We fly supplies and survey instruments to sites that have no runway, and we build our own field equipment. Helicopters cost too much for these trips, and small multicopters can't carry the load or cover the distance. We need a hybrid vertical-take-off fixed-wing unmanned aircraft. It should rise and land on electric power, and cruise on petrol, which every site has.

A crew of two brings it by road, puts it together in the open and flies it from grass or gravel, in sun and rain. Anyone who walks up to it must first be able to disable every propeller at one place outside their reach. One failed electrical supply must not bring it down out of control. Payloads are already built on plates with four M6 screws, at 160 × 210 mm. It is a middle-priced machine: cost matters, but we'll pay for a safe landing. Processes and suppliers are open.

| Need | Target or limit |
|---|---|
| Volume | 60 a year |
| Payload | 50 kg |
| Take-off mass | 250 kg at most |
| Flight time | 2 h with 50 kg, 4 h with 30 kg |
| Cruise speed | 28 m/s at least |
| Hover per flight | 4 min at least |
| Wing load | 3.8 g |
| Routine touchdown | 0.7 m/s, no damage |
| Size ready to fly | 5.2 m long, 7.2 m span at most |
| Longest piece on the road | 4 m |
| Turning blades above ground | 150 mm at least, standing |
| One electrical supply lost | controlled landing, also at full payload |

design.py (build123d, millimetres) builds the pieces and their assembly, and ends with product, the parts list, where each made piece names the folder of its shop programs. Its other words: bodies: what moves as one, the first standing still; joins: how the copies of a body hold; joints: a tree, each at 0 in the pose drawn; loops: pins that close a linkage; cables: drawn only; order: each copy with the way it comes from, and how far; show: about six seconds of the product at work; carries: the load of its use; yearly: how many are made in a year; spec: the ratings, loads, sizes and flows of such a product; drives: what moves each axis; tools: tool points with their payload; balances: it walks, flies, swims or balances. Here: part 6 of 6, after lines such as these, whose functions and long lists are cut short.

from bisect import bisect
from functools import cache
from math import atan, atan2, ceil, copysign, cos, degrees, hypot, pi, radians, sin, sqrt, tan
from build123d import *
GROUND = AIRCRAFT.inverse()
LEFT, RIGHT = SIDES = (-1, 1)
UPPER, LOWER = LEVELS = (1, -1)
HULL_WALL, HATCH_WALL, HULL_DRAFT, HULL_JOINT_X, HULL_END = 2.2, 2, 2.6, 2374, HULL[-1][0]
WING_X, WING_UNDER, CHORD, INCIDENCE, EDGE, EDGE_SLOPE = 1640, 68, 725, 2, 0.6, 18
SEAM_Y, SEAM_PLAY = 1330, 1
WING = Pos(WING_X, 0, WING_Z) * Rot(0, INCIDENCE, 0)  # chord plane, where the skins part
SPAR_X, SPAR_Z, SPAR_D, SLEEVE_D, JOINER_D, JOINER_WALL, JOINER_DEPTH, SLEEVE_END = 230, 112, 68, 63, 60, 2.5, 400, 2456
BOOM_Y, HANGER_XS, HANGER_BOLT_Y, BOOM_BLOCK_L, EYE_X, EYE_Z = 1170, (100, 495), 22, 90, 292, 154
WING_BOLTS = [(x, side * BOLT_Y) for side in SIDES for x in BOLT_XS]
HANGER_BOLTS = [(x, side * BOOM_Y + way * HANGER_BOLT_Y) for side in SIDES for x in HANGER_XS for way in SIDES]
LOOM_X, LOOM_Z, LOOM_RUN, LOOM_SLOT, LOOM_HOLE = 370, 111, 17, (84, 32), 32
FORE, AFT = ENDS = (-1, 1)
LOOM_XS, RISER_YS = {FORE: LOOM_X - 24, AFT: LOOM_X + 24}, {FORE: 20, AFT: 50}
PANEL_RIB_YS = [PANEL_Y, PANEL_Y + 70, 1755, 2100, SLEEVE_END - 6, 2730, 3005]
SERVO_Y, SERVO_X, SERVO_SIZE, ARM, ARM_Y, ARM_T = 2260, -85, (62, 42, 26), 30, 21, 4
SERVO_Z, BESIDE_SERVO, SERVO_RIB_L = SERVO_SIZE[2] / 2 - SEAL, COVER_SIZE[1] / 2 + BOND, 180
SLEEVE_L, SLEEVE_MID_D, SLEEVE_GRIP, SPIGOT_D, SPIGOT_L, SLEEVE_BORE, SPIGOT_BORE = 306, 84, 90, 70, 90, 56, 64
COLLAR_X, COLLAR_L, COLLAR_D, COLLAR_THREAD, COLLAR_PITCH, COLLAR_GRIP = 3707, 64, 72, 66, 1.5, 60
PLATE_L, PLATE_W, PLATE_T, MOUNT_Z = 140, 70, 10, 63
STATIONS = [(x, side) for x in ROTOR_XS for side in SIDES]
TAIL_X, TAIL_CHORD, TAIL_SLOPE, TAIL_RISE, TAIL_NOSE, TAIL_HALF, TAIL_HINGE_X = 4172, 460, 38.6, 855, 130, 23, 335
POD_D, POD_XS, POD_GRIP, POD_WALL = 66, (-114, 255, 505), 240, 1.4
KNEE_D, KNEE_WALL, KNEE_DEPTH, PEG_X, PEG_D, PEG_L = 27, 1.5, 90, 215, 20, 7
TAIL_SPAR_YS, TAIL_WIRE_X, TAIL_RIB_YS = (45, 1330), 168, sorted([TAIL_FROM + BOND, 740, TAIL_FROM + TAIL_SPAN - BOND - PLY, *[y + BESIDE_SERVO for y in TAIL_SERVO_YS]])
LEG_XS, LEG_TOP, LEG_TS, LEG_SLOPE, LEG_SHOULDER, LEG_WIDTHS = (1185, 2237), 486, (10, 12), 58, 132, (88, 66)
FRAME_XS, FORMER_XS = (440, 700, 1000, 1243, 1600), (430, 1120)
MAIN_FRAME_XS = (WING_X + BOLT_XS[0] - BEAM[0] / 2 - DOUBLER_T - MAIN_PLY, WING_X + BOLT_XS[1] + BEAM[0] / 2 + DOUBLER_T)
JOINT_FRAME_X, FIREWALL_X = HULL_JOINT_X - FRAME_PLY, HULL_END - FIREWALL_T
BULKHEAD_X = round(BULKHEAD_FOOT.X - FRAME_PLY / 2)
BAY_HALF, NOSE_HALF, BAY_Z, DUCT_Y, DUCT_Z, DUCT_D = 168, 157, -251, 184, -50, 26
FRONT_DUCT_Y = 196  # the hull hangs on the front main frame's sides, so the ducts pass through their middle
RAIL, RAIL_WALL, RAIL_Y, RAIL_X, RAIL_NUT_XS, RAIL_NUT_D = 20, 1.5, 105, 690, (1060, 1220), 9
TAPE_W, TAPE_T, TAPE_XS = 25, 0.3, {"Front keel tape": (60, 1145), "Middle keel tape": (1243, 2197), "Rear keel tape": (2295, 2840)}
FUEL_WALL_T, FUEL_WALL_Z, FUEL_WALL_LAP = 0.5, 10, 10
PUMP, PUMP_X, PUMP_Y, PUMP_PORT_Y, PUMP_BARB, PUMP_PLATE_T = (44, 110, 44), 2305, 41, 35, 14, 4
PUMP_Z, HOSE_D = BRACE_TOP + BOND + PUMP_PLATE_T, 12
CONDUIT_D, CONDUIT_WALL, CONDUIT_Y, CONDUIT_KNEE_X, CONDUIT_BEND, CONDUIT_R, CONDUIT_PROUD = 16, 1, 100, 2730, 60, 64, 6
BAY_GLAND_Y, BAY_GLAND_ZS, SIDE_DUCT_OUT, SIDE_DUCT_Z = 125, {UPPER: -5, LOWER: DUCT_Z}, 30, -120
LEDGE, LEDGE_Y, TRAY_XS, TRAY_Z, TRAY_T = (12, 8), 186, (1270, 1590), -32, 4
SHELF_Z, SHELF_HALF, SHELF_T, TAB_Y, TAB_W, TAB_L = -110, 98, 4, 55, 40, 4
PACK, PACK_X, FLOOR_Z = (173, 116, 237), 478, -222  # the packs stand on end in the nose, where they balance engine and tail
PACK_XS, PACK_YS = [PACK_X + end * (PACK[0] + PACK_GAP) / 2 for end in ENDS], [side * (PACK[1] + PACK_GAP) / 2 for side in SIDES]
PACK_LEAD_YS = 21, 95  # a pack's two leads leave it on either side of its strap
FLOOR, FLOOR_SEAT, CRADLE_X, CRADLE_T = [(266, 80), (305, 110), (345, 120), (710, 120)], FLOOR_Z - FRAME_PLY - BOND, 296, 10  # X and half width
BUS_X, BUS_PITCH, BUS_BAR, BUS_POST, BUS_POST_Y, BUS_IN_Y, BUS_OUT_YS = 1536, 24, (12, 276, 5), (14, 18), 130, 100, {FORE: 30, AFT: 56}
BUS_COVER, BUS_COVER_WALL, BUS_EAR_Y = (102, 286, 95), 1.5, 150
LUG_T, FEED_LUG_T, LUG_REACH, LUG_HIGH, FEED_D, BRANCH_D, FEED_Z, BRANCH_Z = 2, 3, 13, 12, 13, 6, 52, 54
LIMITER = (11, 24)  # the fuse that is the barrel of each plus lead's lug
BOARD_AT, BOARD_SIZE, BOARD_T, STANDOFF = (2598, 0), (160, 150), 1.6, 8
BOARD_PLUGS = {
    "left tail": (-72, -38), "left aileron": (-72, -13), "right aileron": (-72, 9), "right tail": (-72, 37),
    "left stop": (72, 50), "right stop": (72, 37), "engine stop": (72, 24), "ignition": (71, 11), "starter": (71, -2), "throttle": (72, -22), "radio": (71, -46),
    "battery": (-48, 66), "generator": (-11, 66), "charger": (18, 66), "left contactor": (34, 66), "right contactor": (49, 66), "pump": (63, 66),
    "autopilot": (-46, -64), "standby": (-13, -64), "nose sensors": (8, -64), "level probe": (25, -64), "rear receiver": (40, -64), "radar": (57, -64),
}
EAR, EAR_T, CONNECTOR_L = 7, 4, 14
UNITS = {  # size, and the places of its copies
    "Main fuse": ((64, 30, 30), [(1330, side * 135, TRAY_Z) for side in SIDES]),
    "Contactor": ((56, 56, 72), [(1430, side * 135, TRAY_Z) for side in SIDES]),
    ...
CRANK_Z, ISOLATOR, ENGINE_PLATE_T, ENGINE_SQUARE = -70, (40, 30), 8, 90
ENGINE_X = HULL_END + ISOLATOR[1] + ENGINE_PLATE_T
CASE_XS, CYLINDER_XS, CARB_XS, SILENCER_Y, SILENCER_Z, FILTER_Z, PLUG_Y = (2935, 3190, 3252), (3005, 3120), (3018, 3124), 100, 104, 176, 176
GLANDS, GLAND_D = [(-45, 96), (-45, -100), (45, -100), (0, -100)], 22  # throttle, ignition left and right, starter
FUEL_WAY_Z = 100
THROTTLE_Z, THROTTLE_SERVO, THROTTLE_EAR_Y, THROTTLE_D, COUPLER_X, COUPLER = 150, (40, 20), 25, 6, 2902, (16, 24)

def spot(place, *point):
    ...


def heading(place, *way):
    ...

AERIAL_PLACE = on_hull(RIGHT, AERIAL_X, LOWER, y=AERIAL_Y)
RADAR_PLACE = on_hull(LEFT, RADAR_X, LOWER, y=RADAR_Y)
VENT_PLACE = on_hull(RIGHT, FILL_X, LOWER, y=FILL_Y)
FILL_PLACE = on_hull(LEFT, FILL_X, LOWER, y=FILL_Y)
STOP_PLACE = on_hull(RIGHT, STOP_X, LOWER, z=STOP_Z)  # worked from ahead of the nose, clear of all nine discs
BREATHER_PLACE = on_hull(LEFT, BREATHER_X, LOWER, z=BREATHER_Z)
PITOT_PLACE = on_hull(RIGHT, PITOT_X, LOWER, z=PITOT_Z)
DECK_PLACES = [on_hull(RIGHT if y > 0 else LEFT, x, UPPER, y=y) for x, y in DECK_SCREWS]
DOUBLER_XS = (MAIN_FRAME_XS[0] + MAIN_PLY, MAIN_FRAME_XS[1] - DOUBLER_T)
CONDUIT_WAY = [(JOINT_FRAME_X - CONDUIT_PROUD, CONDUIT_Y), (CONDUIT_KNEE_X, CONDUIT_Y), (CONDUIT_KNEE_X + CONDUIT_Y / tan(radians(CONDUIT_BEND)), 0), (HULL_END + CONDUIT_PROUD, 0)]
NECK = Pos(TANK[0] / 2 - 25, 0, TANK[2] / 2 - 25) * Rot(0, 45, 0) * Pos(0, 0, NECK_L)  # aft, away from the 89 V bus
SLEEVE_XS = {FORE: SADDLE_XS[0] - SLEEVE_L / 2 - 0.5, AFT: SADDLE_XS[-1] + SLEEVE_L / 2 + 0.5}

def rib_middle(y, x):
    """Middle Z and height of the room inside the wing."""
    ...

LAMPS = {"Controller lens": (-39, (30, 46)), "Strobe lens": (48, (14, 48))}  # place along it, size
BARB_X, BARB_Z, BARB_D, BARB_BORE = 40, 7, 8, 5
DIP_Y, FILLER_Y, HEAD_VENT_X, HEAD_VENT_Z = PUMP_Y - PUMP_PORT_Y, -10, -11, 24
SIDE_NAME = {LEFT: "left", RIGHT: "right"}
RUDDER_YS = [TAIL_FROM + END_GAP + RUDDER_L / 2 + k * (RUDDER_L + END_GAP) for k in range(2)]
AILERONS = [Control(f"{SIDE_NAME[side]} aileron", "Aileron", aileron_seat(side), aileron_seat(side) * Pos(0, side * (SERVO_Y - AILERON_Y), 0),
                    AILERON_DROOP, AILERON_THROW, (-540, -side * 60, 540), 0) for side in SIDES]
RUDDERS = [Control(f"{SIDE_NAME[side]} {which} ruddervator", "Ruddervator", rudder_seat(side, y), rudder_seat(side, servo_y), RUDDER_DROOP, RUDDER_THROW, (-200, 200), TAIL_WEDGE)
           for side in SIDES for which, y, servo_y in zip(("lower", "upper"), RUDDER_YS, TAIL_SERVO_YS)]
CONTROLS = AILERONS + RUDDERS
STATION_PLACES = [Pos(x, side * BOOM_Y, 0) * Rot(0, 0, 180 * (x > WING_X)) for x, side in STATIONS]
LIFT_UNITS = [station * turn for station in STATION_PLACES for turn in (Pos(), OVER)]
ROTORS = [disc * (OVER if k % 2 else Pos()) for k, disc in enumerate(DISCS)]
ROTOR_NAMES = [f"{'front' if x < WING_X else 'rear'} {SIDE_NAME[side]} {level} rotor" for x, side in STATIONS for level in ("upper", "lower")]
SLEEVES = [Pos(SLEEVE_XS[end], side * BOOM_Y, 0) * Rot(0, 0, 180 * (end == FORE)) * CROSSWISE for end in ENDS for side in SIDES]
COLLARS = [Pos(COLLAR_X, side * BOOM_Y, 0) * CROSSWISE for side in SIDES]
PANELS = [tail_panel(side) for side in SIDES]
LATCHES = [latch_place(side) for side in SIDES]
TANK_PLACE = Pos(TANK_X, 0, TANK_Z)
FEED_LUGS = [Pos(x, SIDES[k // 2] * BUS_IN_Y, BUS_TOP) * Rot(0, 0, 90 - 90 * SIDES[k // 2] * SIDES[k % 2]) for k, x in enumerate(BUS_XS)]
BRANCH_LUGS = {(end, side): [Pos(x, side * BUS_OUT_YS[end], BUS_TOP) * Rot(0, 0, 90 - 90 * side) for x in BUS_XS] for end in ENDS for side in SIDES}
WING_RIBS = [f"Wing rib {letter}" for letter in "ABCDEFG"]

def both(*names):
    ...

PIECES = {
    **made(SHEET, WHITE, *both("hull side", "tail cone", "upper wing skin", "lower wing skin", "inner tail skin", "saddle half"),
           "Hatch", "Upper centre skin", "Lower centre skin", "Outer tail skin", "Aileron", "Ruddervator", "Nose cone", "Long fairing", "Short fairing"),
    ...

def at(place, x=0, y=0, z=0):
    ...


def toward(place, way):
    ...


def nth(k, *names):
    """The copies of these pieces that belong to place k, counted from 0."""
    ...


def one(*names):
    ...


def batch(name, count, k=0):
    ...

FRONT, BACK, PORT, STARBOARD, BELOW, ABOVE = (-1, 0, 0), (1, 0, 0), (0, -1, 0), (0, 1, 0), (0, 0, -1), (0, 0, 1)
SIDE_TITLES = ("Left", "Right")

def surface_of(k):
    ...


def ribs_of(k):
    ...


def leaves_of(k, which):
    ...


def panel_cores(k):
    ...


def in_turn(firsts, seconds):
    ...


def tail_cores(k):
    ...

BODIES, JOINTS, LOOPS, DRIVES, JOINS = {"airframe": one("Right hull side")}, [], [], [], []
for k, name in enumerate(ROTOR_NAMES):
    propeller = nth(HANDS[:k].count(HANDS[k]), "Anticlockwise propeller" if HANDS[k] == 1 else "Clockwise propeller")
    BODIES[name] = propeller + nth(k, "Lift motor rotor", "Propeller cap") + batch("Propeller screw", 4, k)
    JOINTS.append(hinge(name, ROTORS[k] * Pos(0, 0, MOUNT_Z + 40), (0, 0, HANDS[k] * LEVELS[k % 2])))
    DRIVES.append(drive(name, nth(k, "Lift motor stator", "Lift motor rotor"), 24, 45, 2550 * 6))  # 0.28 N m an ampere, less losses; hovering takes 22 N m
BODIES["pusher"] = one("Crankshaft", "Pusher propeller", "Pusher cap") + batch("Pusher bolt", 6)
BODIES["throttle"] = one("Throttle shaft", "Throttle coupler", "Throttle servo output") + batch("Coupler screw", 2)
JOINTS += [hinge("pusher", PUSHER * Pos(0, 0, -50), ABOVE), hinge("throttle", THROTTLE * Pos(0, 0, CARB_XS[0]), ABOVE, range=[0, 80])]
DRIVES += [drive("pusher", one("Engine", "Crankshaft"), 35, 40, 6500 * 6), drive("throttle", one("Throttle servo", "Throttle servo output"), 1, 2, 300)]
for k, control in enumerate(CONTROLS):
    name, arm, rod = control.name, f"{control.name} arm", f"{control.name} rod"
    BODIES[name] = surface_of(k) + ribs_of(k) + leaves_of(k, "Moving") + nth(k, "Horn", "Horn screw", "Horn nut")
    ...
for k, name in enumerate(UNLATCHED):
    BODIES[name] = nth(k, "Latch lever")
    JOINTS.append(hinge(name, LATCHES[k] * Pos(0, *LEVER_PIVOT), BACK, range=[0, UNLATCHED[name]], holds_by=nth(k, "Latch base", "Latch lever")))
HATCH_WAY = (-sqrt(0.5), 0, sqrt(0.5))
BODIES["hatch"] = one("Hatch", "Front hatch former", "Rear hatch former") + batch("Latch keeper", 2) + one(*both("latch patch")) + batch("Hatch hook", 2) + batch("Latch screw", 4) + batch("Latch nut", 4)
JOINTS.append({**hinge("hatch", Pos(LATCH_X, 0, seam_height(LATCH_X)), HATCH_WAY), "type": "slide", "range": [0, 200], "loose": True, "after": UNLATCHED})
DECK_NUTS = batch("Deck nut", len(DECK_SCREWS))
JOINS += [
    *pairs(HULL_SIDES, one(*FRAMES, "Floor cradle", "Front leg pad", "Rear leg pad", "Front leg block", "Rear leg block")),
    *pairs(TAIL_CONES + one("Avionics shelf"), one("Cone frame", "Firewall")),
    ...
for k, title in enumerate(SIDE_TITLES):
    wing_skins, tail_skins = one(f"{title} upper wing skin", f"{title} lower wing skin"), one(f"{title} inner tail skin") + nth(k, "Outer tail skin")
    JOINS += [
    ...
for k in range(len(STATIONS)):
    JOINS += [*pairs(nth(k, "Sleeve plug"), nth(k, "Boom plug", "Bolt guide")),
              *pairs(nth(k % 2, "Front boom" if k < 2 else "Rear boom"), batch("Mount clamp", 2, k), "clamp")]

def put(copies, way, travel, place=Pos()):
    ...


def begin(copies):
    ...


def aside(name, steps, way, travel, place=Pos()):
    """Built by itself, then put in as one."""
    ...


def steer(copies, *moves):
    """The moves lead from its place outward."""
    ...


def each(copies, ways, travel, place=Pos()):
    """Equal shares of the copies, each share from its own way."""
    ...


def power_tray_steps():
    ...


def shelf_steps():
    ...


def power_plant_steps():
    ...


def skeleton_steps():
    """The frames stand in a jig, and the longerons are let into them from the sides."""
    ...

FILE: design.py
def hull_steps():
    fittings = [put(one("Aerial"), ABOVE, 20, AERIAL_PLACE), put(one("Aerial nut"), BELOW, 20, AERIAL_PLACE), put(one("Vent fitting"), ABOVE, 25, VENT_PLACE),
                put(one("Pitot probe"), ABOVE, 20, PITOT_PLACE), put(one("Pitot nut"), BELOW, 20, PITOT_PLACE),
                put(one("Stop switch"), ABOVE, 35, STOP_PLACE), put(one("Switch nut"), BELOW, 30, STOP_PLACE),
                put(one("Fuel coupling"), ABOVE, 45, FILL_PLACE), steer(one("Coupling nut"), heading(FILL_PLACE, *BELOW) * 40, (12, 0, 0), (0, 0, 340)),
                put(one("Height radar"), BELOW, 60, RADAR_PLACE)]
    left_cone, right_cone = ([begin(one(f"{title} tail cone")), put(DECK_NUTS[k::2], BELOW, 10)] for k, title in enumerate(SIDE_TITLES))
    left_cone += [put(one("Breather"), ABOVE, 20, BREATHER_PLACE), put(one("Breather nut"), BELOW, 20, BREATHER_PLACE)]
    right_cone.append(put(one("Deck tape"), BELOW, 10))
    left, right = (aside(f"{SIDE_NAME[side]} hull side", [begin(one(f"{title} hull side")), *[put(one(f"{title} {name}"), (0, -side, 0), 40) for name in ("hatch seal", "hull pocket")]], (0, side, 0), 300) for side, title in zip(SIDES, SIDE_TITLES))
    return [*skeleton_steps(), put(one(*TAPE_XS), BELOW, 60), right, steer(one("Floor cradle", "Nose frame"), (60, 0, 0), (0, -300, 0)), left, *fittings,
            aside("battery floor", [begin(one("Battery floor")), put(batch("Pack strap nut", 4), BELOW, 10), put(batch("Pack stop", 4), ABOVE, 20), each(batch("Pack cushion", 4), (STARBOARD, PORT), 10)], ABOVE, 400),
            *[aside(f"{SIDE_NAME[side]} lead guard", [begin(nth(k, "Lead guard")), put(batch("Guard block", 3, k), (0, side, 0), 20)], ABOVE, 200) for k, side in enumerate(SIDES)],
            aside("power tray", power_tray_steps(), ABOVE, 200), put(batch("Tray screw", 4), ABOVE, 20),
            aside("avionics shelf", shelf_steps(), BACK, 20), put(one("Fuel conduit"), BACK, 30),
            aside("firewall", [begin(one("Firewall")), put(batch("Grommet", len(GLANDS)), FRONT, 10)], BACK, 20), put(batch("Isolator", 4), BACK, 30),
            aside("right tail cone", right_cone, STARBOARD, 220), aside("left tail cone", left_cone, PORT, 220),
            put(one("Deck seal"), ABOVE, 30), put(one("Deck panel"), ABOVE, 30),
            *[put(nth(k, "Deck screw"), ABOVE, 20, place) for k, place in enumerate(DECK_PLACES)],
            put(one("Front leg pad", "Rear leg pad"), BELOW, 40, GROUND), put(batch("Leg bush", 8), BELOW, 30, GROUND),
            put(one("Front leg arch", "Leg arch"), BELOW, 40, GROUND), put(batch("Leg bolt", 8), BELOW, 50, GROUND),
            *[put(nth(k, "Front foot", "Rear foot"), (0, side, -tan(radians(LEG_SLOPE))), 40, GROUND) for k, side in enumerate(SIDES)],
            aside("power plant", power_plant_steps(), BACK, 30), put(batch("Isolator screw", 4), BACK, 18)]


def centre_wing_steps():
    steps = [begin(one("Main spar")), put(one("Middle core"), STARBOARD, SEAM_Y + 100)]
    for k, side in enumerate(SIDES):
        out, hard = (0, side, 0), batch("Hardpoint rib", 4, k)

        def box(ribs, blocks, core, screws):
            grommets = [rib.replace("Hardpoint rib", "Rib grommet") for rib in ribs]
            return [begin(ribs[:1]), put(blocks, out, 20), put(nth(k, core), out, 100), put(ribs[1:], out, 20), put(grommets, out, 10), each([f"Hardpoint screw-{n + row}" for row in (1, 11) for n in screws], (PORT, STARBOARD), 15),
                    each([rib.replace("Hardpoint rib", "Spar ring") for rib in ribs], ((0, -side, 0), out), 15)]

        steps += [aside(f"{SIDE_NAME[side]} root box", box(hard[:2], batch("Wing hardpoint", 2, k), "Root box core", (2 * k, 2 * k + 1)), out, SEAM_Y),
                  put(nth(k, "Centre core"), out, SEAM_Y),
                  aside(f"{SIDE_NAME[side]} boom box", box(hard[2:], batch("Boom hardpoint", 2, k) + nth(k, "Eye hardpoint"), "Boom box core", (4 + 2 * k, 5 + 2 * k, 8 + k)), out, 240),
                  put(nth(k, "End core"), out, 120)]
    steps.append(put(one("Rear spar"), STARBOARD, 2 * SEAM_Y + 20))
    for k, side in enumerate(SIDES):
        steps += [put(copy, (0, side, 0), 80) for copy in (nth(k, "Lock collar"), nth(k, "Centre rib"), nth(k, "Wing socket"))]
    # The loom is drawn through ribs, cores and the lower skin's holes before the upper skin closes them in.
    return steps + [put(one("Lower centre skin"), BELOW, 60, WING), put(batch("Skin bush", len(WING_BOLTS + HANGER_BOLTS)), BELOW, 10),
                    put(one("Centre nose tape", "Centre edge bead"), ABOVE, 60, WING), put(one("Upper centre skin"), ABOVE, 100, WING),
                    put(one("Data plate") + batch("Lifting eye", 2), ABOVE, 30), [{"put": batch("Eye seal", 2), "in_place": "poured"}]]


def upright_steps(n):
    return [put(nth(n, "Upright bolt"), ABOVE, 80), put(nth(n, "Upright nut"), BELOW, 15)]


def centre_boom_steps(k):
    steps = [begin(nth(k, "Centre boom")), put(nth(k, "Boom doubler"), BACK, 600), put(batch("Boom grommet", 2, k), ABOVE, 20), each(batch("Boom hanger", 2, k), (FRONT, BACK), 420)]
    for n, way in ((k, FRONT), (k + 2, BACK)):
        steps += [put(nth(n, "Sleeve socket"), way, 100), put(batch("Sleeve bolt", 2, 2 * n), (0, SIDES[k], 0), 80),
                  put(batch("Sleeve nut", 2, 2 * n), (0, -SIDES[k], 0), 15), *upright_steps(2 * n)]
    return steps


def lift_boom_steps(k):
    station, side = STATION_PLACES[k], STATIONS[k][1]
    steps = [begin(nth(k % 2, "Front boom" if k < 2 else "Rear boom")), each(batch("Mount clamp", 2, k), (FRONT, BACK), 650, station), put(batch("Pinch screw", 2, k), ABOVE, 60),
             each(batch("Station grommet", 2, k), (PORT, STARBOARD), 20, station)]
    for n in (2 * k, 2 * k + 1):
        motor = [begin(nth(n, "Motor plate")), put(nth(n, "Lift motor stator", "Lift motor rotor"), ABOVE, 20, LIFT_UNITS[n]), put(batch("Motor screw", 4, n), BELOW, 25, LIFT_UNITS[n])]
        steps.append(aside(f"{ROTOR_NAMES[n]} motor", motor, ABOVE, 40, LIFT_UNITS[n]))
    steps.append(each(batch("Plate screw", 8, k), (FRONT, BACK), 30, station))
    for n in (2 * k, 2 * k + 1):
        steps += [put(nth(n, "Motor controller", *LAMPS), STARBOARD, 60, LIFT_UNITS[n]), put(batch("Controller screw", 2, n), STARBOARD, 20, LIFT_UNITS[n])]
    fairings = nth(k, "Nose cone", "Long fairing") if k < 2 else nth(k, "Long fairing") + nth(k - 2, "Short fairing")
    steps += [each(fairings, (FRONT, BACK), 650, station), each(batch("Fairing screw", 4, k), (PORT, STARBOARD), 15, station),
              put(nth(k, "Sleeve plug"), BACK, 100, station), put(batch("Sleeve bolt", 2, 2 * k + 1), (0, side, 0), 80),
              put(batch("Sleeve nut", 2, 2 * k + 1), (0, -side, 0), 15), *upright_steps(2 * k + 1), put(nth(k, "Bolt guide"), BACK, 90, station), put(nth(k, "Boom plug"), BACK, 20, station)]
    return steps + [put(nth(k - 2, "Collar spigot"), BACK, 70), put(nth(k - 2, "Tail socket"), BACK, 40)] * (k >= 2)


def control_steps(k):
    c = CONTROLS[k]
    hinges = in_turn(leaves_of(k, "Moving"), leaves_of(k, "Fixed"))
    surface = [begin(surface_of(k)), put(ribs_of(k), PORT, c.length + 10, c.surface),
               each(hinges, [FRONT] * len(c.fixed_leaves), 20, c.surface), put(nth(k, "Horn"), BELOW, 20, c.surface)]
    servo = [begin(nth(k, "Servo cover")), put(nth(k, "Servo", "Servo arm"), ABOVE, 30, c.servo), put(batch("Servo screw", 3, k), BELOW, 10, c.servo),
             put(nth(k, "Servo gasket"), ABOVE, 30, c.servo)]
    rod = [begin(nth(k, "Push rod")), *[each(batch(end, 2, k), (FRONT, BACK), 15, c.rod) for end in ("Jam nut", "Ball link")]]
    return [aside(c.name, surface, BACK, 40, c.servo), aside(f"{c.name} servo", servo, BELOW, 40, c.servo), put(batch("Cover screw", 4, k), BELOW, 12, c.servo),
            aside(f"{c.name} rod", rod, PORT, 15, c.rod), put(nth(k, "Arm screw", "Horn screw"), PORT, 20, c.rod), put(nth(k, "Horn nut"), STARBOARD, 10, c.rod)]


def outer_wing_steps(k):
    out, inward, title = (0, SIDES[k], 0), (0, -SIDES[k], 0), SIDE_TITLES[k]
    lower = [begin(one(f"{title} lower wing skin")), put(nth(k, "Servo frame"), ABOVE, 20, AILERONS[k].servo)]
    first, *threaded = in_turn(nth(k, *WING_RIBS), panel_cores(k))
    return [begin(nth(k, "Outer spar")), put(nth(k, "Wing joiner"), inward, JOINER_DEPTH + 20), *[put([copy], out, 1200) for copy in (first, *nth(k, "Torsion pin"), *threaded[:8])],
            put(nth(k, "Tip spar"), out, 400), *[put([copy], out, 600) for copy in threaded[8:]], put(nth(k, "Wing plug"), inward, 100),
            put(nth(k, "Aileron spar"), BACK, 30), put(nth(k, "Servo rib"), BELOW, 90, AILERONS[k].servo),
            aside(f"{SIDE_NAME[SIDES[k]]} lower wing skin", lower, BELOW, 60, WING), put(one(f"{title} nose tape", f"{title} edge bead", f"{title} tip bead"), ABOVE, 60, WING),
            put(one(f"{title} upper wing skin"), ABOVE, 100, WING), *control_steps(k)]


def tail_steps():
    steps = [begin(one("Tail knee")), each(one("Tail bridge", "Tail bridge end"), (FRONT, BACK), 20)]
    for k, panel in enumerate(PANELS):
        side, (inner, outer) = SIDE_NAME[SIDES[k]], (BELOW, ABOVE)[::-SIDES[k]]
        skin = [begin(one(f"{SIDE_TITLES[k]} inner tail skin")), put(batch("Servo frame", 2, k + 1), outer, 30, panel)]
        half = [begin(nth(k, "Tail spar")), *[put([copy], STARBOARD, 1200, panel) for copy in in_turn(batch("Tail rib", 5, k), tail_cores(k))], put(nth(k, "Tail web"), BACK, 20),
                aside(f"{side} inner tail skin", skin, inner, 40, panel), put(nth(k, "Tail nose tape"), outer, 40, panel), put(nth(k, "Outer tail skin"), outer, 40, panel),
                put(nth(k, "Tail root"), PORT, 160, panel), put(nth(k, "Tail root end"), BACK, 30), put(nth(k, "Tail boom"), FRONT, POD_GRIP + 20)]
        collar = [begin(nth(k, "Collar ferrule")), put(nth(k, "Tail plug"), FRONT, 20), put(nth(k, "Collar nut"), BACK, 130)]
        steps += [aside(f"{side} tail panel", half, PORT, KNEE_DEPTH + 10, panel), aside(f"{side} collar", collar, FRONT, 70), *control_steps(2 * k + 2), *control_steps(2 * k + 3)]
    return steps


def latch_steps(k, n, *parts):
    return [put(nth(k, *parts), ABOVE, 30, LATCHES[k]), put(batch("Latch screw", 2, n), ABOVE, 20, LATCHES[k])]


def aircraft_steps():
    # The packs weigh the nose down: they go in before booms and tail, and are changed one pair at a time.
    packs = [*[put([pack], ABOVE, 300) for pack in batch("Lift pack", 4)],
             *[aside(f"pack strap {k + 1}", [begin(nth(k, "Pack strap")), put(batch("Foam pad", 2, k) + batch("Pack cushion", 2, k + 2), BELOW, 200)], ABOVE, 300) for k in range(2)],
             put(batch("Pack strap screw", 4), ABOVE, 20),
             steer(one("Payload adapter"), (0, 0, 2), (-300, 0, 0), (0, 0, 300)), put(batch("Adapter screw", 4), ABOVE, 250)]
    steps = hull_steps() + packs + [aside("centre wing", centre_wing_steps(), ABOVE, 100), put(batch("Wing bolt", 4), ABOVE, 130), put(batch("Wing bolt plug", 4), ABOVE, 10),
                                    each(one(*both("wing fillet")), (PORT, STARBOARD), 60)]
    for k, side in enumerate(SIDES):
        steps += [aside(f"{SIDE_NAME[side]} centre boom", centre_boom_steps(k), BELOW, 100), put(batch("Hanger bolt", 4, k), ABOVE, 120), put(batch("Hanger bolt plug", 4, k), ABOVE, 10),
                  each(nth(k, *both("saddle half")), [(0, way, -0.1) for way in SIDES], 60)]
    # The loom's bare contacts are drawn into the booms before the saddles go on, and click into the sockets outside the sleeves.
    for k, (x, side) in enumerate(STATIONS):
        steps += [put(nth(k, "Boom socket"), ABOVE, 120, SLEEVES[k]), put(nth(k, "Socket screw"), BELOW, 15),
                  aside(f"{'front' if k < 2 else 'rear'} {SIDE_NAME[side]} lift boom", lift_boom_steps(k), FRONT, 100, STATION_PLACES[k]),
                  put(nth(k, "Tie plate"), ABOVE, 10), put(batch("Tie screw", 4, k), ABOVE, 15), put(batch("Sleeve lock bolt", 2, k), ABOVE, 95), put(batch("Sleeve lock nut", 2, k), BELOW, 15)]
    steps += [aside("tail", tail_steps(), BACK, 70), put(batch("Collar screw", 2), BELOW, 10),
              *[aside(f"{SIDE_NAME[side]} wing", outer_wing_steps(k), (0, side, 0), JOINER_DEPTH + 20) for k, side in enumerate(SIDES)], put(batch("Wing lock screw", 2), BELOW, 35)]
    for name, rotor in zip(ROTOR_NAMES, ROTORS):
        propeller, _, cap, *screws = BODIES[name]
        steps += [put(copies, ABOVE, 45, rotor) for copies in ([propeller], [cap], screws)]
    hatch = [begin(one("Hatch")), put(BODIES["hatch"][1:3], BELOW, 300), put(batch("Hatch hook", 2), FRONT, 25), each(one(*both("latch patch")), (PORT, STARBOARD), 40)]
    hatch += [step for k in range(2) for step in (put(batch("Latch nut", 2, k), BELOW, 10, LATCHES[k]), *latch_steps(k, k, "Latch keeper"))]
    return steps + [put(one("Pusher propeller"), BACK, 60), put(one("Pusher cap"), BACK, 20), put(batch("Pusher bolt", 6), BACK, 65),
                    *[put(batch("Latch nut", 2, k + 2), BELOW, 10, place) for k, place in enumerate(LATCHES)], aside("hatch", hatch, HATCH_WAY, 200),
                    *[step for k in range(2) for step in latch_steps(k, k + 2, "Latch base", "Latch lever")]]


# ---------------------------------------------------------------- harness

def cable(d, *corners, colour="black", radii={}):
    """A cable along straight runs, bent at three diameters' radius and a little more, or at the radius given for a corner's number."""
    corners = [Vector(c) for c in corners]
    ways = [(b - a).normalized() for a, b in zip(corners, corners[1:])]
    points = [(corners[0], ways[0])]
    for n, (corner, before, after) in enumerate(zip(corners[1:], ways, ways[1:]), 1):
        reach = max(radii.get(n, 3.2 * d) * tan(radians(before.get_angle(after)) / 2), d)
        points += [(corner - before * reach, before), (corner + after * reach, after)]
    return {"d": d, "finish": f"{colour} rubber", "through": [["airframe", at(Pos(p)), toward(Pos(), way)] for p, way in points + [(corners[-1], ways[-1])]]}


def unit_top(name, dx=0, dy=0, k=0):
    size, places = UNITS[name]
    return Vector(places[k]) + Vector(dx, dy, size[2])


def unit_bottom(name, dx=0, dy=0):
    return Vector(UNITS[name][1][0]) + Vector(dx, dy)


def board_plug(name):
    return Vector(*BOARD_AT, SHELF_Z + STANDOFF + BOARD_T) + Vector(BOARD_PLUGS[name])


def upright(point, z):
    """From a terminal straight up or down to the height of its run."""
    return [Vector(point), Vector(Vector(point).X, Vector(point).Y, z)]


def through_gland(point, side, level, dy, dz, ahead=20, rise=0):
    """From a terminal in the avionics bay forward through one of the joint frame's glands."""
    z = BAY_GLAND_ZS[level] + dz
    return [*upright(point, z + rise), *[(JOINT_FRAME_X + dx, side * (BAY_GLAND_Y + dy), z) for dx in (28 + dy, -ahead)]]


def barrel(lug, high=LUG_HIGH):
    return spot(lug, 0, LUG_REACH, high)

def bus_cables(k):
    """They keep to the hull's side past the payload's opening."""
    side, top, z, wide = SIDES[k], FLOOR_Z + PACK[2], TRAY_Z + 17, SIDES[k] * (BAY_HALF - 10)
    minus, plus = map(barrel, FEED_LUGS[2 * k:2 * k + 2])
    fuse, contactor = unit_top("Main fuse", k=k), unit_top("Contactor", k=k)
    post = lambda x, y: upright((x, side * y, top), top + 45)
    inner, outer = PACK_LEAD_YS
    return [cable(FEED_D, *post(PACK_XS[0] + 20, inner), *post(PACK_XS[1] - 20, inner)[::-1], colour="red"),
            cable(FEED_D, *post(PACK_XS[1] + 60, outer), (FRAME_XS[1] + 40, wide, top + 45), (FRAME_XS[2], wide, z), (TRAY_XS[0] - 50, wide, z), (fuse.X - 55, fuse.Y, z), (fuse.X - 32, fuse.Y, z), colour="red"),
            cable(FEED_D, (fuse.X + 32, fuse.Y, z), (contactor.X - 28, fuse.Y, z), colour="red"),
            cable(FEED_D, (contactor.X + 17, plus.Y, contactor.Z), (contactor.X + 33, plus.Y, FEED_Z), *upright(plus, FEED_Z)[::-1], colour="red"),
            cable(FEED_D, *post(PACK_XS[0] + 60, outer), (FRAME_XS[1] + 40, wide, top + 62), (FRAME_XS[2], wide, z + 16), (TRAY_XS[0] - 40, wide, z + 16), (contactor.X - 50, minus.Y, FEED_Z), *upright(minus, FEED_Z)[::-1])]


def wing_loom(end, side):
    """Up into the wing, along the ribs' slots, down into the boom and on to its socket."""
    x, y, run = WING_X + LOOM_XS[end], side * RISER_YS[end], LOOM_RUN

    def lane(dx, dy):
        past_bolt = side * (BOOM_Y - dy - copysign(4.2, dy))
        return [(x + dx, y + side * dy, run), (x + dx, y + side * dy, LOOM_Z - dy), (x + dx, side * (BOOM_Y - dy), LOOM_Z - dy),
                (x + dx, side * (BOOM_Y - dy), end * dx - 15), *[(SLEEVE_XS[end] - end * reach, past_bolt, end * dx - 15) for reach in (SLEEVE_L / 2, SPIGOT_L / 2 + CONNECTOR_L)]]

    def from_shelf(point, dy):
        return [*through_gland(point, side, UPPER, 5 * end, 2 * dy, ahead=85), (MAIN_FRAME_XS[1] + 30, y + side * dy, run)]

    fork, lugs = BUS_X + BUS_COVER[0] / 2 + 6, [barrel(lug, high) for lug, high in zip(BRANCH_LUGS[end, side], 2 * (LUG_HIGH, LIMITER[1]))]
    cables = [cable(BRANCH_D, *upright(lug, BRANCH_Z - k * BRANCH_D), (fork, lug.Y, BRANCH_Z - k * BRANCH_D), colour=("black", "red")[k % 2]) for k, lug in enumerate(lugs)]
    for k, dy in ((0.5, 6.2), (2.5, -6.2)):
        out, z = lugs[0].Y, BRANCH_Z - k * BRANCH_D
        cables.append(cable(12, (fork, out, z), (fork + 40, out, z), (fork + 110, out + side * dy, run), (MAIN_FRAME_XS[0] - 20, y + side * dy, run), *lane(0, dy), colour="orange"))
    cables.append(cable(5, *from_shelf(unit_top("Autopilot", 5 * end - 31, y / 2.5), 2.7), *lane(8.2, 2.7), colour="grey"))
    servos = lane(8.2, -2.7)
    if end == FORE:
        servos[2:] = [(x + 8.2, side * (SEAM_Y + SEAM_PLAY / 2 - CONNECTOR_L), LOOM_Z + 2.7)]
    return cables + [cable(5, *from_shelf(board_plug(f"{SIDE_NAME[side]} {'aileron' if end == FORE else 'tail'}"), -2.7), *servos)]


def station_cables(k):
    """From the boom's plug between the cross bolts to both controllers, and on to their motors."""
    plug, cables = spot(STATION_PLACES[k].inverse() * SLEEVES[k], 0, 0, CONNECTOR_L - SPIGOT_L / 2).X, []
    for place in LIFT_UNITS[2 * k:2 * k + 2]:
        for d, x, way, colour in ((12, 0, -1, "orange"), (5, 9, 1, "grey")):
            cables.append(cable(d, *[spot(place, *p) for p in ((plug, 13 * way, 13), (200, 13 * way, 13), (x, 10.3 * way, 10.3), (x, PLATE_W / 2, 10.3))], colour=colour))
        for d, x in ((6, -10), (6, 0), (6, 10), (3, 18)):
            cables.append(cable(d, *[spot(place, x, *p) for p in ((PLATE_W / 2, 40), (0, 40), (0, MOUNT_Z))]))
    if k >= 2:
        cables.append(cable(5, *[spot(STATION_PLACES[k], *p) for p in ((plug, -9, -21), (-100, -9, -21), (-300, 0, 0))], spot(COLLARS[k - 2], 0, 0, -CONNECTOR_L)))
    return cables


def servo_cables(k):
    side, x = SIDES[k], LOOM_XS[FORE]
    socket = lambda control: spot(control.servo, SERVO_X + 16 - SERVO_SIZE[0], 0, SERVO_Z)
    ribs = [(WING_X + x, side * y, rib_middle(y, x)[0] + 6) for y in PANEL_RIB_YS[1:4]]
    end = socket(AILERONS[k])
    cables = [cable(5, (WING_X + x, side * (SEAM_Y + SEAM_PLAY / 2 + CONNECTOR_L), LOOM_Z), *ribs, (WING_X + x, end.Y, end.Z), end)]
    for control, dx in zip(RUDDERS[2 * k:], (3, -3)):
        end = spot(PANELS[k].inverse(), *socket(control))
        corners = (COLLAR_X + CONNECTOR_L - TAIL_X, -dx, 0), (TAIL_WIRE_X + dx, -dx, 0), (TAIL_WIRE_X + dx, end.Y, 0), end
        cables.append(cable(4, *[spot(PANELS[k], *p) for p in corners]))
    return cables


def avionics_cables():
    def over(d, a, b, z):
        return cable(d, *upright(a, z), *upright(b, z)[::-1])

    def ducted(point, side, dy, dz, rise=0):
        """Forward beside the tank, through the bulkhead and the main frames."""
        way = (BULKHEAD_X + 25, DUCT_Y), (MAIN_FRAME_XS[1] - 25, DUCT_Y), (DOUBLER_XS[0] + 25, FRONT_DUCT_Y), (MAIN_FRAME_XS[0] - 110, FRONT_DUCT_Y)
        return through_gland(point, side, LOWER, dy, dz, rise=rise) + [(x, side * (y + dy), DUCT_Z + dz) for x, y in way]

    def past_wall(point, side, dy, dz, to, rise=0):
        """On through the tray frame's gland, and along the hull's side."""
        return ducted(point, side, dy, dz, rise) + [(x, side * (side_duct + dy), SIDE_DUCT_Z + dz) for x in (frame, to)]

    def under_rail(point, side, dy, dz):
        """Down the hull's side and under a payload rail, taped to the skin: outside the frames' opening, which bounds the payload."""
        x, low = FRAME_XS[4] - 40, BAY_Z - RAIL - 5
        return past_wall(point, side, dy, dz, x) + [(x, side * y, z) for y, z in ((BAY_HALF + 6, BAY_Z + 60), (BAY_HALF + 6, BAY_Z + 5), (RAIL_Y + RAIL, low), (RAIL_Y - RAIL, low))]

    def coil(k):
        side, terminal = SIDES[k], unit_top("Contactor", 13, SIDES[k] * 25, k) - Vector(0, 0, 50)
        over_wall = [(x, terminal.Y - side * 12, FUEL_WALL_Z + 12) for x in (frame, TRAY_XS[1])]
        return cable(4, *ducted(board_plug(f"{SIDE_NAME[side]} contactor"), side, -8 * side, -1, rise=-18), *over_wall, (BUS_X - 30, terminal.Y, terminal.Z), terminal)

    def stop(n, name, dy, dz):
        onward = *[(x, 135 + dy, dz - 112) for x in (FRAME_XS[0], CRADLE_X)], *[spot(STOP_PLACE, 0, 4 - 4 * n, z) for z in (-45, -26)]
        return cable(3, *past_wall(board_plug(f"{name} stop"), RIGHT, dy, dz, FRAME_XS[1] - 20, rise=42), *onward, colour="red")

    down_to = lambda name, dx=0, dy=0, up=0: upright(unit_top(name, dx, dy), roof + up)[::-1]
    frame, side_duct, roof = FRAME_XS[4] + 25, BAY_HALF + SIDE_DUCT_OUT, TRAY_Z + BUS_COVER[2] + 12
    pitot, radar = [spot(PITOT_PLACE, 0, 0, z) for z in (-14, -40)], [spot(RADAR_PLACE, x, 0, -18) for x in (80, 22)]
    probe, pump = [spot(TANK_PLACE * NECK, -4, -19, z) for z in (32, 2 * BARB_Z)], [(PUMP_X, y, PUMP_Z + PUMP[2] / 2) for y in (BAY_GLAND_Y, PUMP_Y + PUMP[1] / 2)]
    return [over(8, unit_top("Generator regulator", -30, 31), board_plug("generator"), -30), over(3, unit_top("Generator regulator", 0, -31), board_plug("starter"), -56),
            over(8, unit_top("Autopilot", 32, 20), board_plug("autopilot"), -22), over(3, unit_top("Autopilot", 32, -22), board_plug("standby"), -68),
            over(4, unit_top("Radio", 25, -25), board_plug("radio"), -68), over(4, unit_top("Satellite receiver", k=1), board_plug("rear receiver"), -76),
            over(4, unit_top("Ignition unit", -25), board_plug("ignition"), -62), over(3, unit_top("Autopilot", 32, 4), unit_top("Ignition unit", 0, 20), -64),
            cable(4, *through_gland(board_plug("pump"), RIGHT, UPPER, 0, 0, ahead=JOINT_FRAME_X - PUMP_X), *pump),
            cable(3, *through_gland(board_plug("level probe"), LEFT, UPPER, 0, 0), *probe),
            *map(coil, range(2)), *[stop(n, *lane) for n, lane in enumerate((("engine", 2, -8), ("right", 5.5, -5.5), ("left", 8, -2)))],
            cable(12, *ducted(unit_top("Generator regulator", -30, -12), LEFT, -4, 1, rise=24), (frame, -120, roof), *down_to("Avionics battery", 20)),
            cable(7, *ducted(board_plug("battery"), RIGHT, -3.5, 5.5), (frame, 120, roof), *down_to("Avionics battery", 45, 10)),
            cable(5, *ducted(board_plug("charger"), RIGHT, 4, 6), (frame, 135, roof), *down_to("Charger", 15)),
            over(4, unit_top("Charger", -15), unit_top("Avionics battery", -40, 15), 30),
            cable(5, *ducted(board_plug("nose sensors"), LEFT, 5, 6), (frame, -135, roof), *down_to("Satellite receiver")),
            cable(3, *pitot, (FRAME_XS[0], 130, -114), *[(x, side_duct, SIDE_DUCT_Z) for x in (FRAME_XS[1] - 20, FRAME_XS[3] - 60)], (FRAME_XS[3] - 30, 190, roof + 6), *down_to("Satellite receiver", -12, 12, 6)),
            cable(5, *under_rail(unit_top("Radio", 0, 25), RIGHT, -4, -6), *upright(spot(AERIAL_PLACE, 0, 0, -14), BAY_Z - 16)[::-1]),
            cable(4, *under_rail(board_plug("radar"), LEFT, 3, -7), *radar)]


def engine_cables():
    (_, top), _, (gland, bottom), _ = ((y, z + CRANK_Z) for y, z in GLANDS)
    inside, outside = FIREWALL_X - 25, ENGINE_X + 18

    def through(point, y, z, to=outside, rise=0):
        return [*upright(point, z + rise), (inside, y, z), (to, y, z)]

    cables = [cable(8, *through(unit_bottom("Generator regulator"), gland, bottom + 5, outside - 8), (outside + 16, gland, CRANK_Z - 76), colour="orange"),
              cable(12, *through(unit_bottom("Generator regulator", -15, -18), 0, bottom, rise=14), (CASE_XS[0] + 25, 0, bottom), colour="red"),
              cable(3, *through(unit_bottom("Ignition unit", 30, 11), -gland, bottom + 5), (outside, -gland, CRANK_Z - 76), colour="grey"),
              cable(3, *through(board_plug("throttle"), -gland, top, HULL_END + 20), *[(HULL_END + 20, y, CRANK_Z + THROTTLE_Z) for y in (-gland, -THROTTLE_SERVO[0] / 2)])]
    for side in SIDES:
        for x, lane in zip(CYLINDER_XS, (3, -3)):
            cables.append(cable(5, *through(unit_bottom("Ignition unit", -30, side * (10 + lane)), side * (gland + lane), bottom - 4, outside - lane),
                                (CASE_XS[0] - lane, side * (PLUG_Y - 30), CRANK_Z - 70 + lane), *upright((x, side * (PLUG_Y + 16), CRANK_Z - 26), CRANK_Z - 64 + lane)[::-1]))
    return cables


def fuel_hoses():
    """Of FKM. Every joint inside the hull lies in the drained bay behind the tank; each has an ear clip"""
    head, way, nipple = TANK_PLACE * NECK, CRANK_Z + FUEL_WAY_Z, CRANK_Z + 120

    def from_barb(y, to):
        """Along the barb, and then plumb down."""
        barb, along = spot(head, BARB_X, y, BARB_Z), heading(head, 1, 0, 0)
        return [barb, barb + along * (to.X - barb.X) / along.X]

    inlet, outlet = (Vector(PUMP_X, PUMP_Y + side * PUMP_PORT_Y, PUMP_Z + PUMP[2] + PUMP_BARB) for side in SIDES)
    cap, vent, coupling = [spot(head, HEAD_VENT_X, 0, HEAD_VENT_Z * n) for n in (1, 2)], spot(VENT_PLACE, 0, 0, -18), spot(FILL_PLACE, 0, 0, -36)
    shrouded = [(PUMP_X, CONDUIT_Y, way), *[(x, y, way) for x, y in CONDUIT_WAY[1:3]], (ENGINE_X + 18, 0, way)]
    return [cable(8, *cap, *upright(vent, cap[1].Z)[::-1], colour="yellow"),
            cable(HOSE_D, *from_barb(FILLER_Y, coupling), *upright(coupling, coupling.Z + 60)[::-1], colour="yellow"),
            cable(HOSE_D, *from_barb(DIP_Y, inlet), inlet, colour="yellow"),
            # In one length through the conduit, then in a fire sleeve, midway between the silencers and 58 from each
            cable(HOSE_D, *upright(outlet, outlet.Z + 20), *shrouded, (CARB_XS[0] - 55, 0, nipple), (CARB_XS[0] - 28, 0, nipple), radii={3: CONDUIT_R, 4: CONDUIT_R}),
            cable(HOSE_D, (CARB_XS[0] + 28, 0, nipple), (CARB_XS[1] - 28, 0, nipple))]


def harness():
    return sum([*map(bus_cables, range(2)), *[wing_loom(end, side) for end in ENDS for side in SIDES], *map(station_cables, range(len(STATIONS))),
                *map(servo_cables, range(2)), avionics_cables(), engine_cables(), fuel_hoses()], [])


def spin(turns):
    return {name: 360 * turns for name in ROTOR_NAMES}


def surfaces(roll, pitch, yaw):
    """Joint values for shares of the full throw, from neutral."""
    shares = [side * roll for side in SIDES] + [pitch + side * yaw for side in SIDES for _ in RUDDER_YS]
    return {c.name: (sum(c.range) + share * (c.range[1] - c.range[0])) / 2 for c, share in zip(CONTROLS, shares)}


product = {
    "name": "Hybrid VTOL fixed-wing UAV",
    "yearly": 60,
    "pieces": PIECES,
    "bodies": BODIES,
    "joins": JOINS,
    "joints": JOINTS,
    "loops": LOOPS,
    "drives": DRIVES,
    "tools": [{"on": "Payload rail-1", "at": at(Pos(1400, 0, BAY_Z + 80)), "payload_kg": 50}],
    "carries": [{"on": batch("Payload rail", 2), "newtons": 490}],
    "balances": True,
    # 89 V upper bus: two left packs in series, 50 mm2 leads, 500 A fuse, contactor, bus bars 1 and 2; 210 A in hover, 550 A peak; five minutes.
    # 89 V lower bus: the same from the right packs, on bus bars 3 and 4. Either bus alone turns one rotor at each station:
    #   Each lift motor: its own 125 A fuse at the bar and its own controller (140 A peak from the bus), fed by an orange silicone twin core of 2 x 10 mm2
    #   through the boom's plug, commanded over a grey CAN lead from the autopilot; three phase leads of 10 mm2 and the parking sensor's lead. It brakes electrically.
    #   The wing's loom ends in lugs and plugs in the hull, and comes off with the wing.
    # 28 V rail: generator and regulator (36 A), backed by the avionics battery; each through a 20 A fuse and diodes of its own on the power board.
    #   The battery is charged from the generator's side only, through a 5 A fuse and the charger: 2.5 A, or 0.5 C.
    #   Its 125 A outlet feeds the starter by 2 x 10 mm2, through the regulator's relay.
    #   Six surface servos (1.6 A peak each, driver and encoder inside): a 2 A fuse each, leads through the wing, boom and tail plugs.
    # Three armed circuits, each with its own fuse, latched plug and pole of the stop switch on the nose: left contactor, right contactor, and engine,
    #   where ignition, fuel pump and the starter relay's coil are fused again. The switch cuts all nine propellers; no one fuse, plug or contact does.
    #   Pump and starter relay also need a high line from the autopilot at their transistors on the board, and the autopilot reads the engine's pole.
    #   Engine: four ignition leads, the crank pickup's lead, the generator's three-core and the starter's twin core, through the firewall's grommets.
    #   The switch is for the crew before start; once the propellers turn, the autopilot starts the engine, cuts its ignition and fuel and opens the contactors by radio.
    # Two 12 V rails, 3 A each, with a fuse and converter each: one for the throttle servo alone;
    #   one for the radio (with a coaxial lead to the aerial) and, behind 0.5 A, the height radar.
    # Two 5 V rails, likewise, each with its own plug and lead to one of the autopilot's two supply inputs. The first feeds nothing else.
    #   The second also feeds, behind 0.5 A each, both satellite receivers (whose baseline gives the heading), the pitot probe and the tank's level probe.
    #   Front receiver, pitot and level probe share one CAN bus, rear receiver and radar another; the pitot's cores pass the front receiver's plug.
    # Fuel is pumped in and out by the dry-break coupling in the belly, and the tank vents there too: nothing is poured inside the hull.
    # Every plug on the board has a housing of its own, but for the stop switch's three poles, which are alike.
    # Leads end in keyed plugs and are tied to the frames that they pass; only the plugs of the transport joints are drawn
    "cables": harness(),
    "order": sum(aircraft_steps(), []),
    "show": [
        {"move": {**spin(3), **surfaces(0, 0, 0)}, "seconds": 1.5, "steady": True},  # hover
        {"move": {**spin(6), **surfaces(0, -1, 0), "throttle": 80, "pusher": 1080}, "seconds": 1.5, "steady": True},  # transition
        {"move": {**surfaces(1, 0, 1), "pusher": 2160}, "seconds": 1, "steady": True},  # cruise, turning each way
        {"move": {**surfaces(-1, 0, -1), "throttle": 50, "pusher": 3240}, "seconds": 1, "steady": True},
        {"move": {**spin(9), **surfaces(0, 0, 0), "throttle": 0, "pusher": 3600}, "seconds": 1.5, "steady": True},  # landing
    ],
    "spec": {"size": [4680, 6500, 1570], "grams": 142000, "volts": 89,
             "loads": [{"on": f"Motor plate-{k + 1}", "newtons": 620, "way": toward(Pos(), ABOVE), "at": at(place, z=MOUNT_Z)} for k, place in list(enumerate(LIFT_UNITS))[::4]]},
}
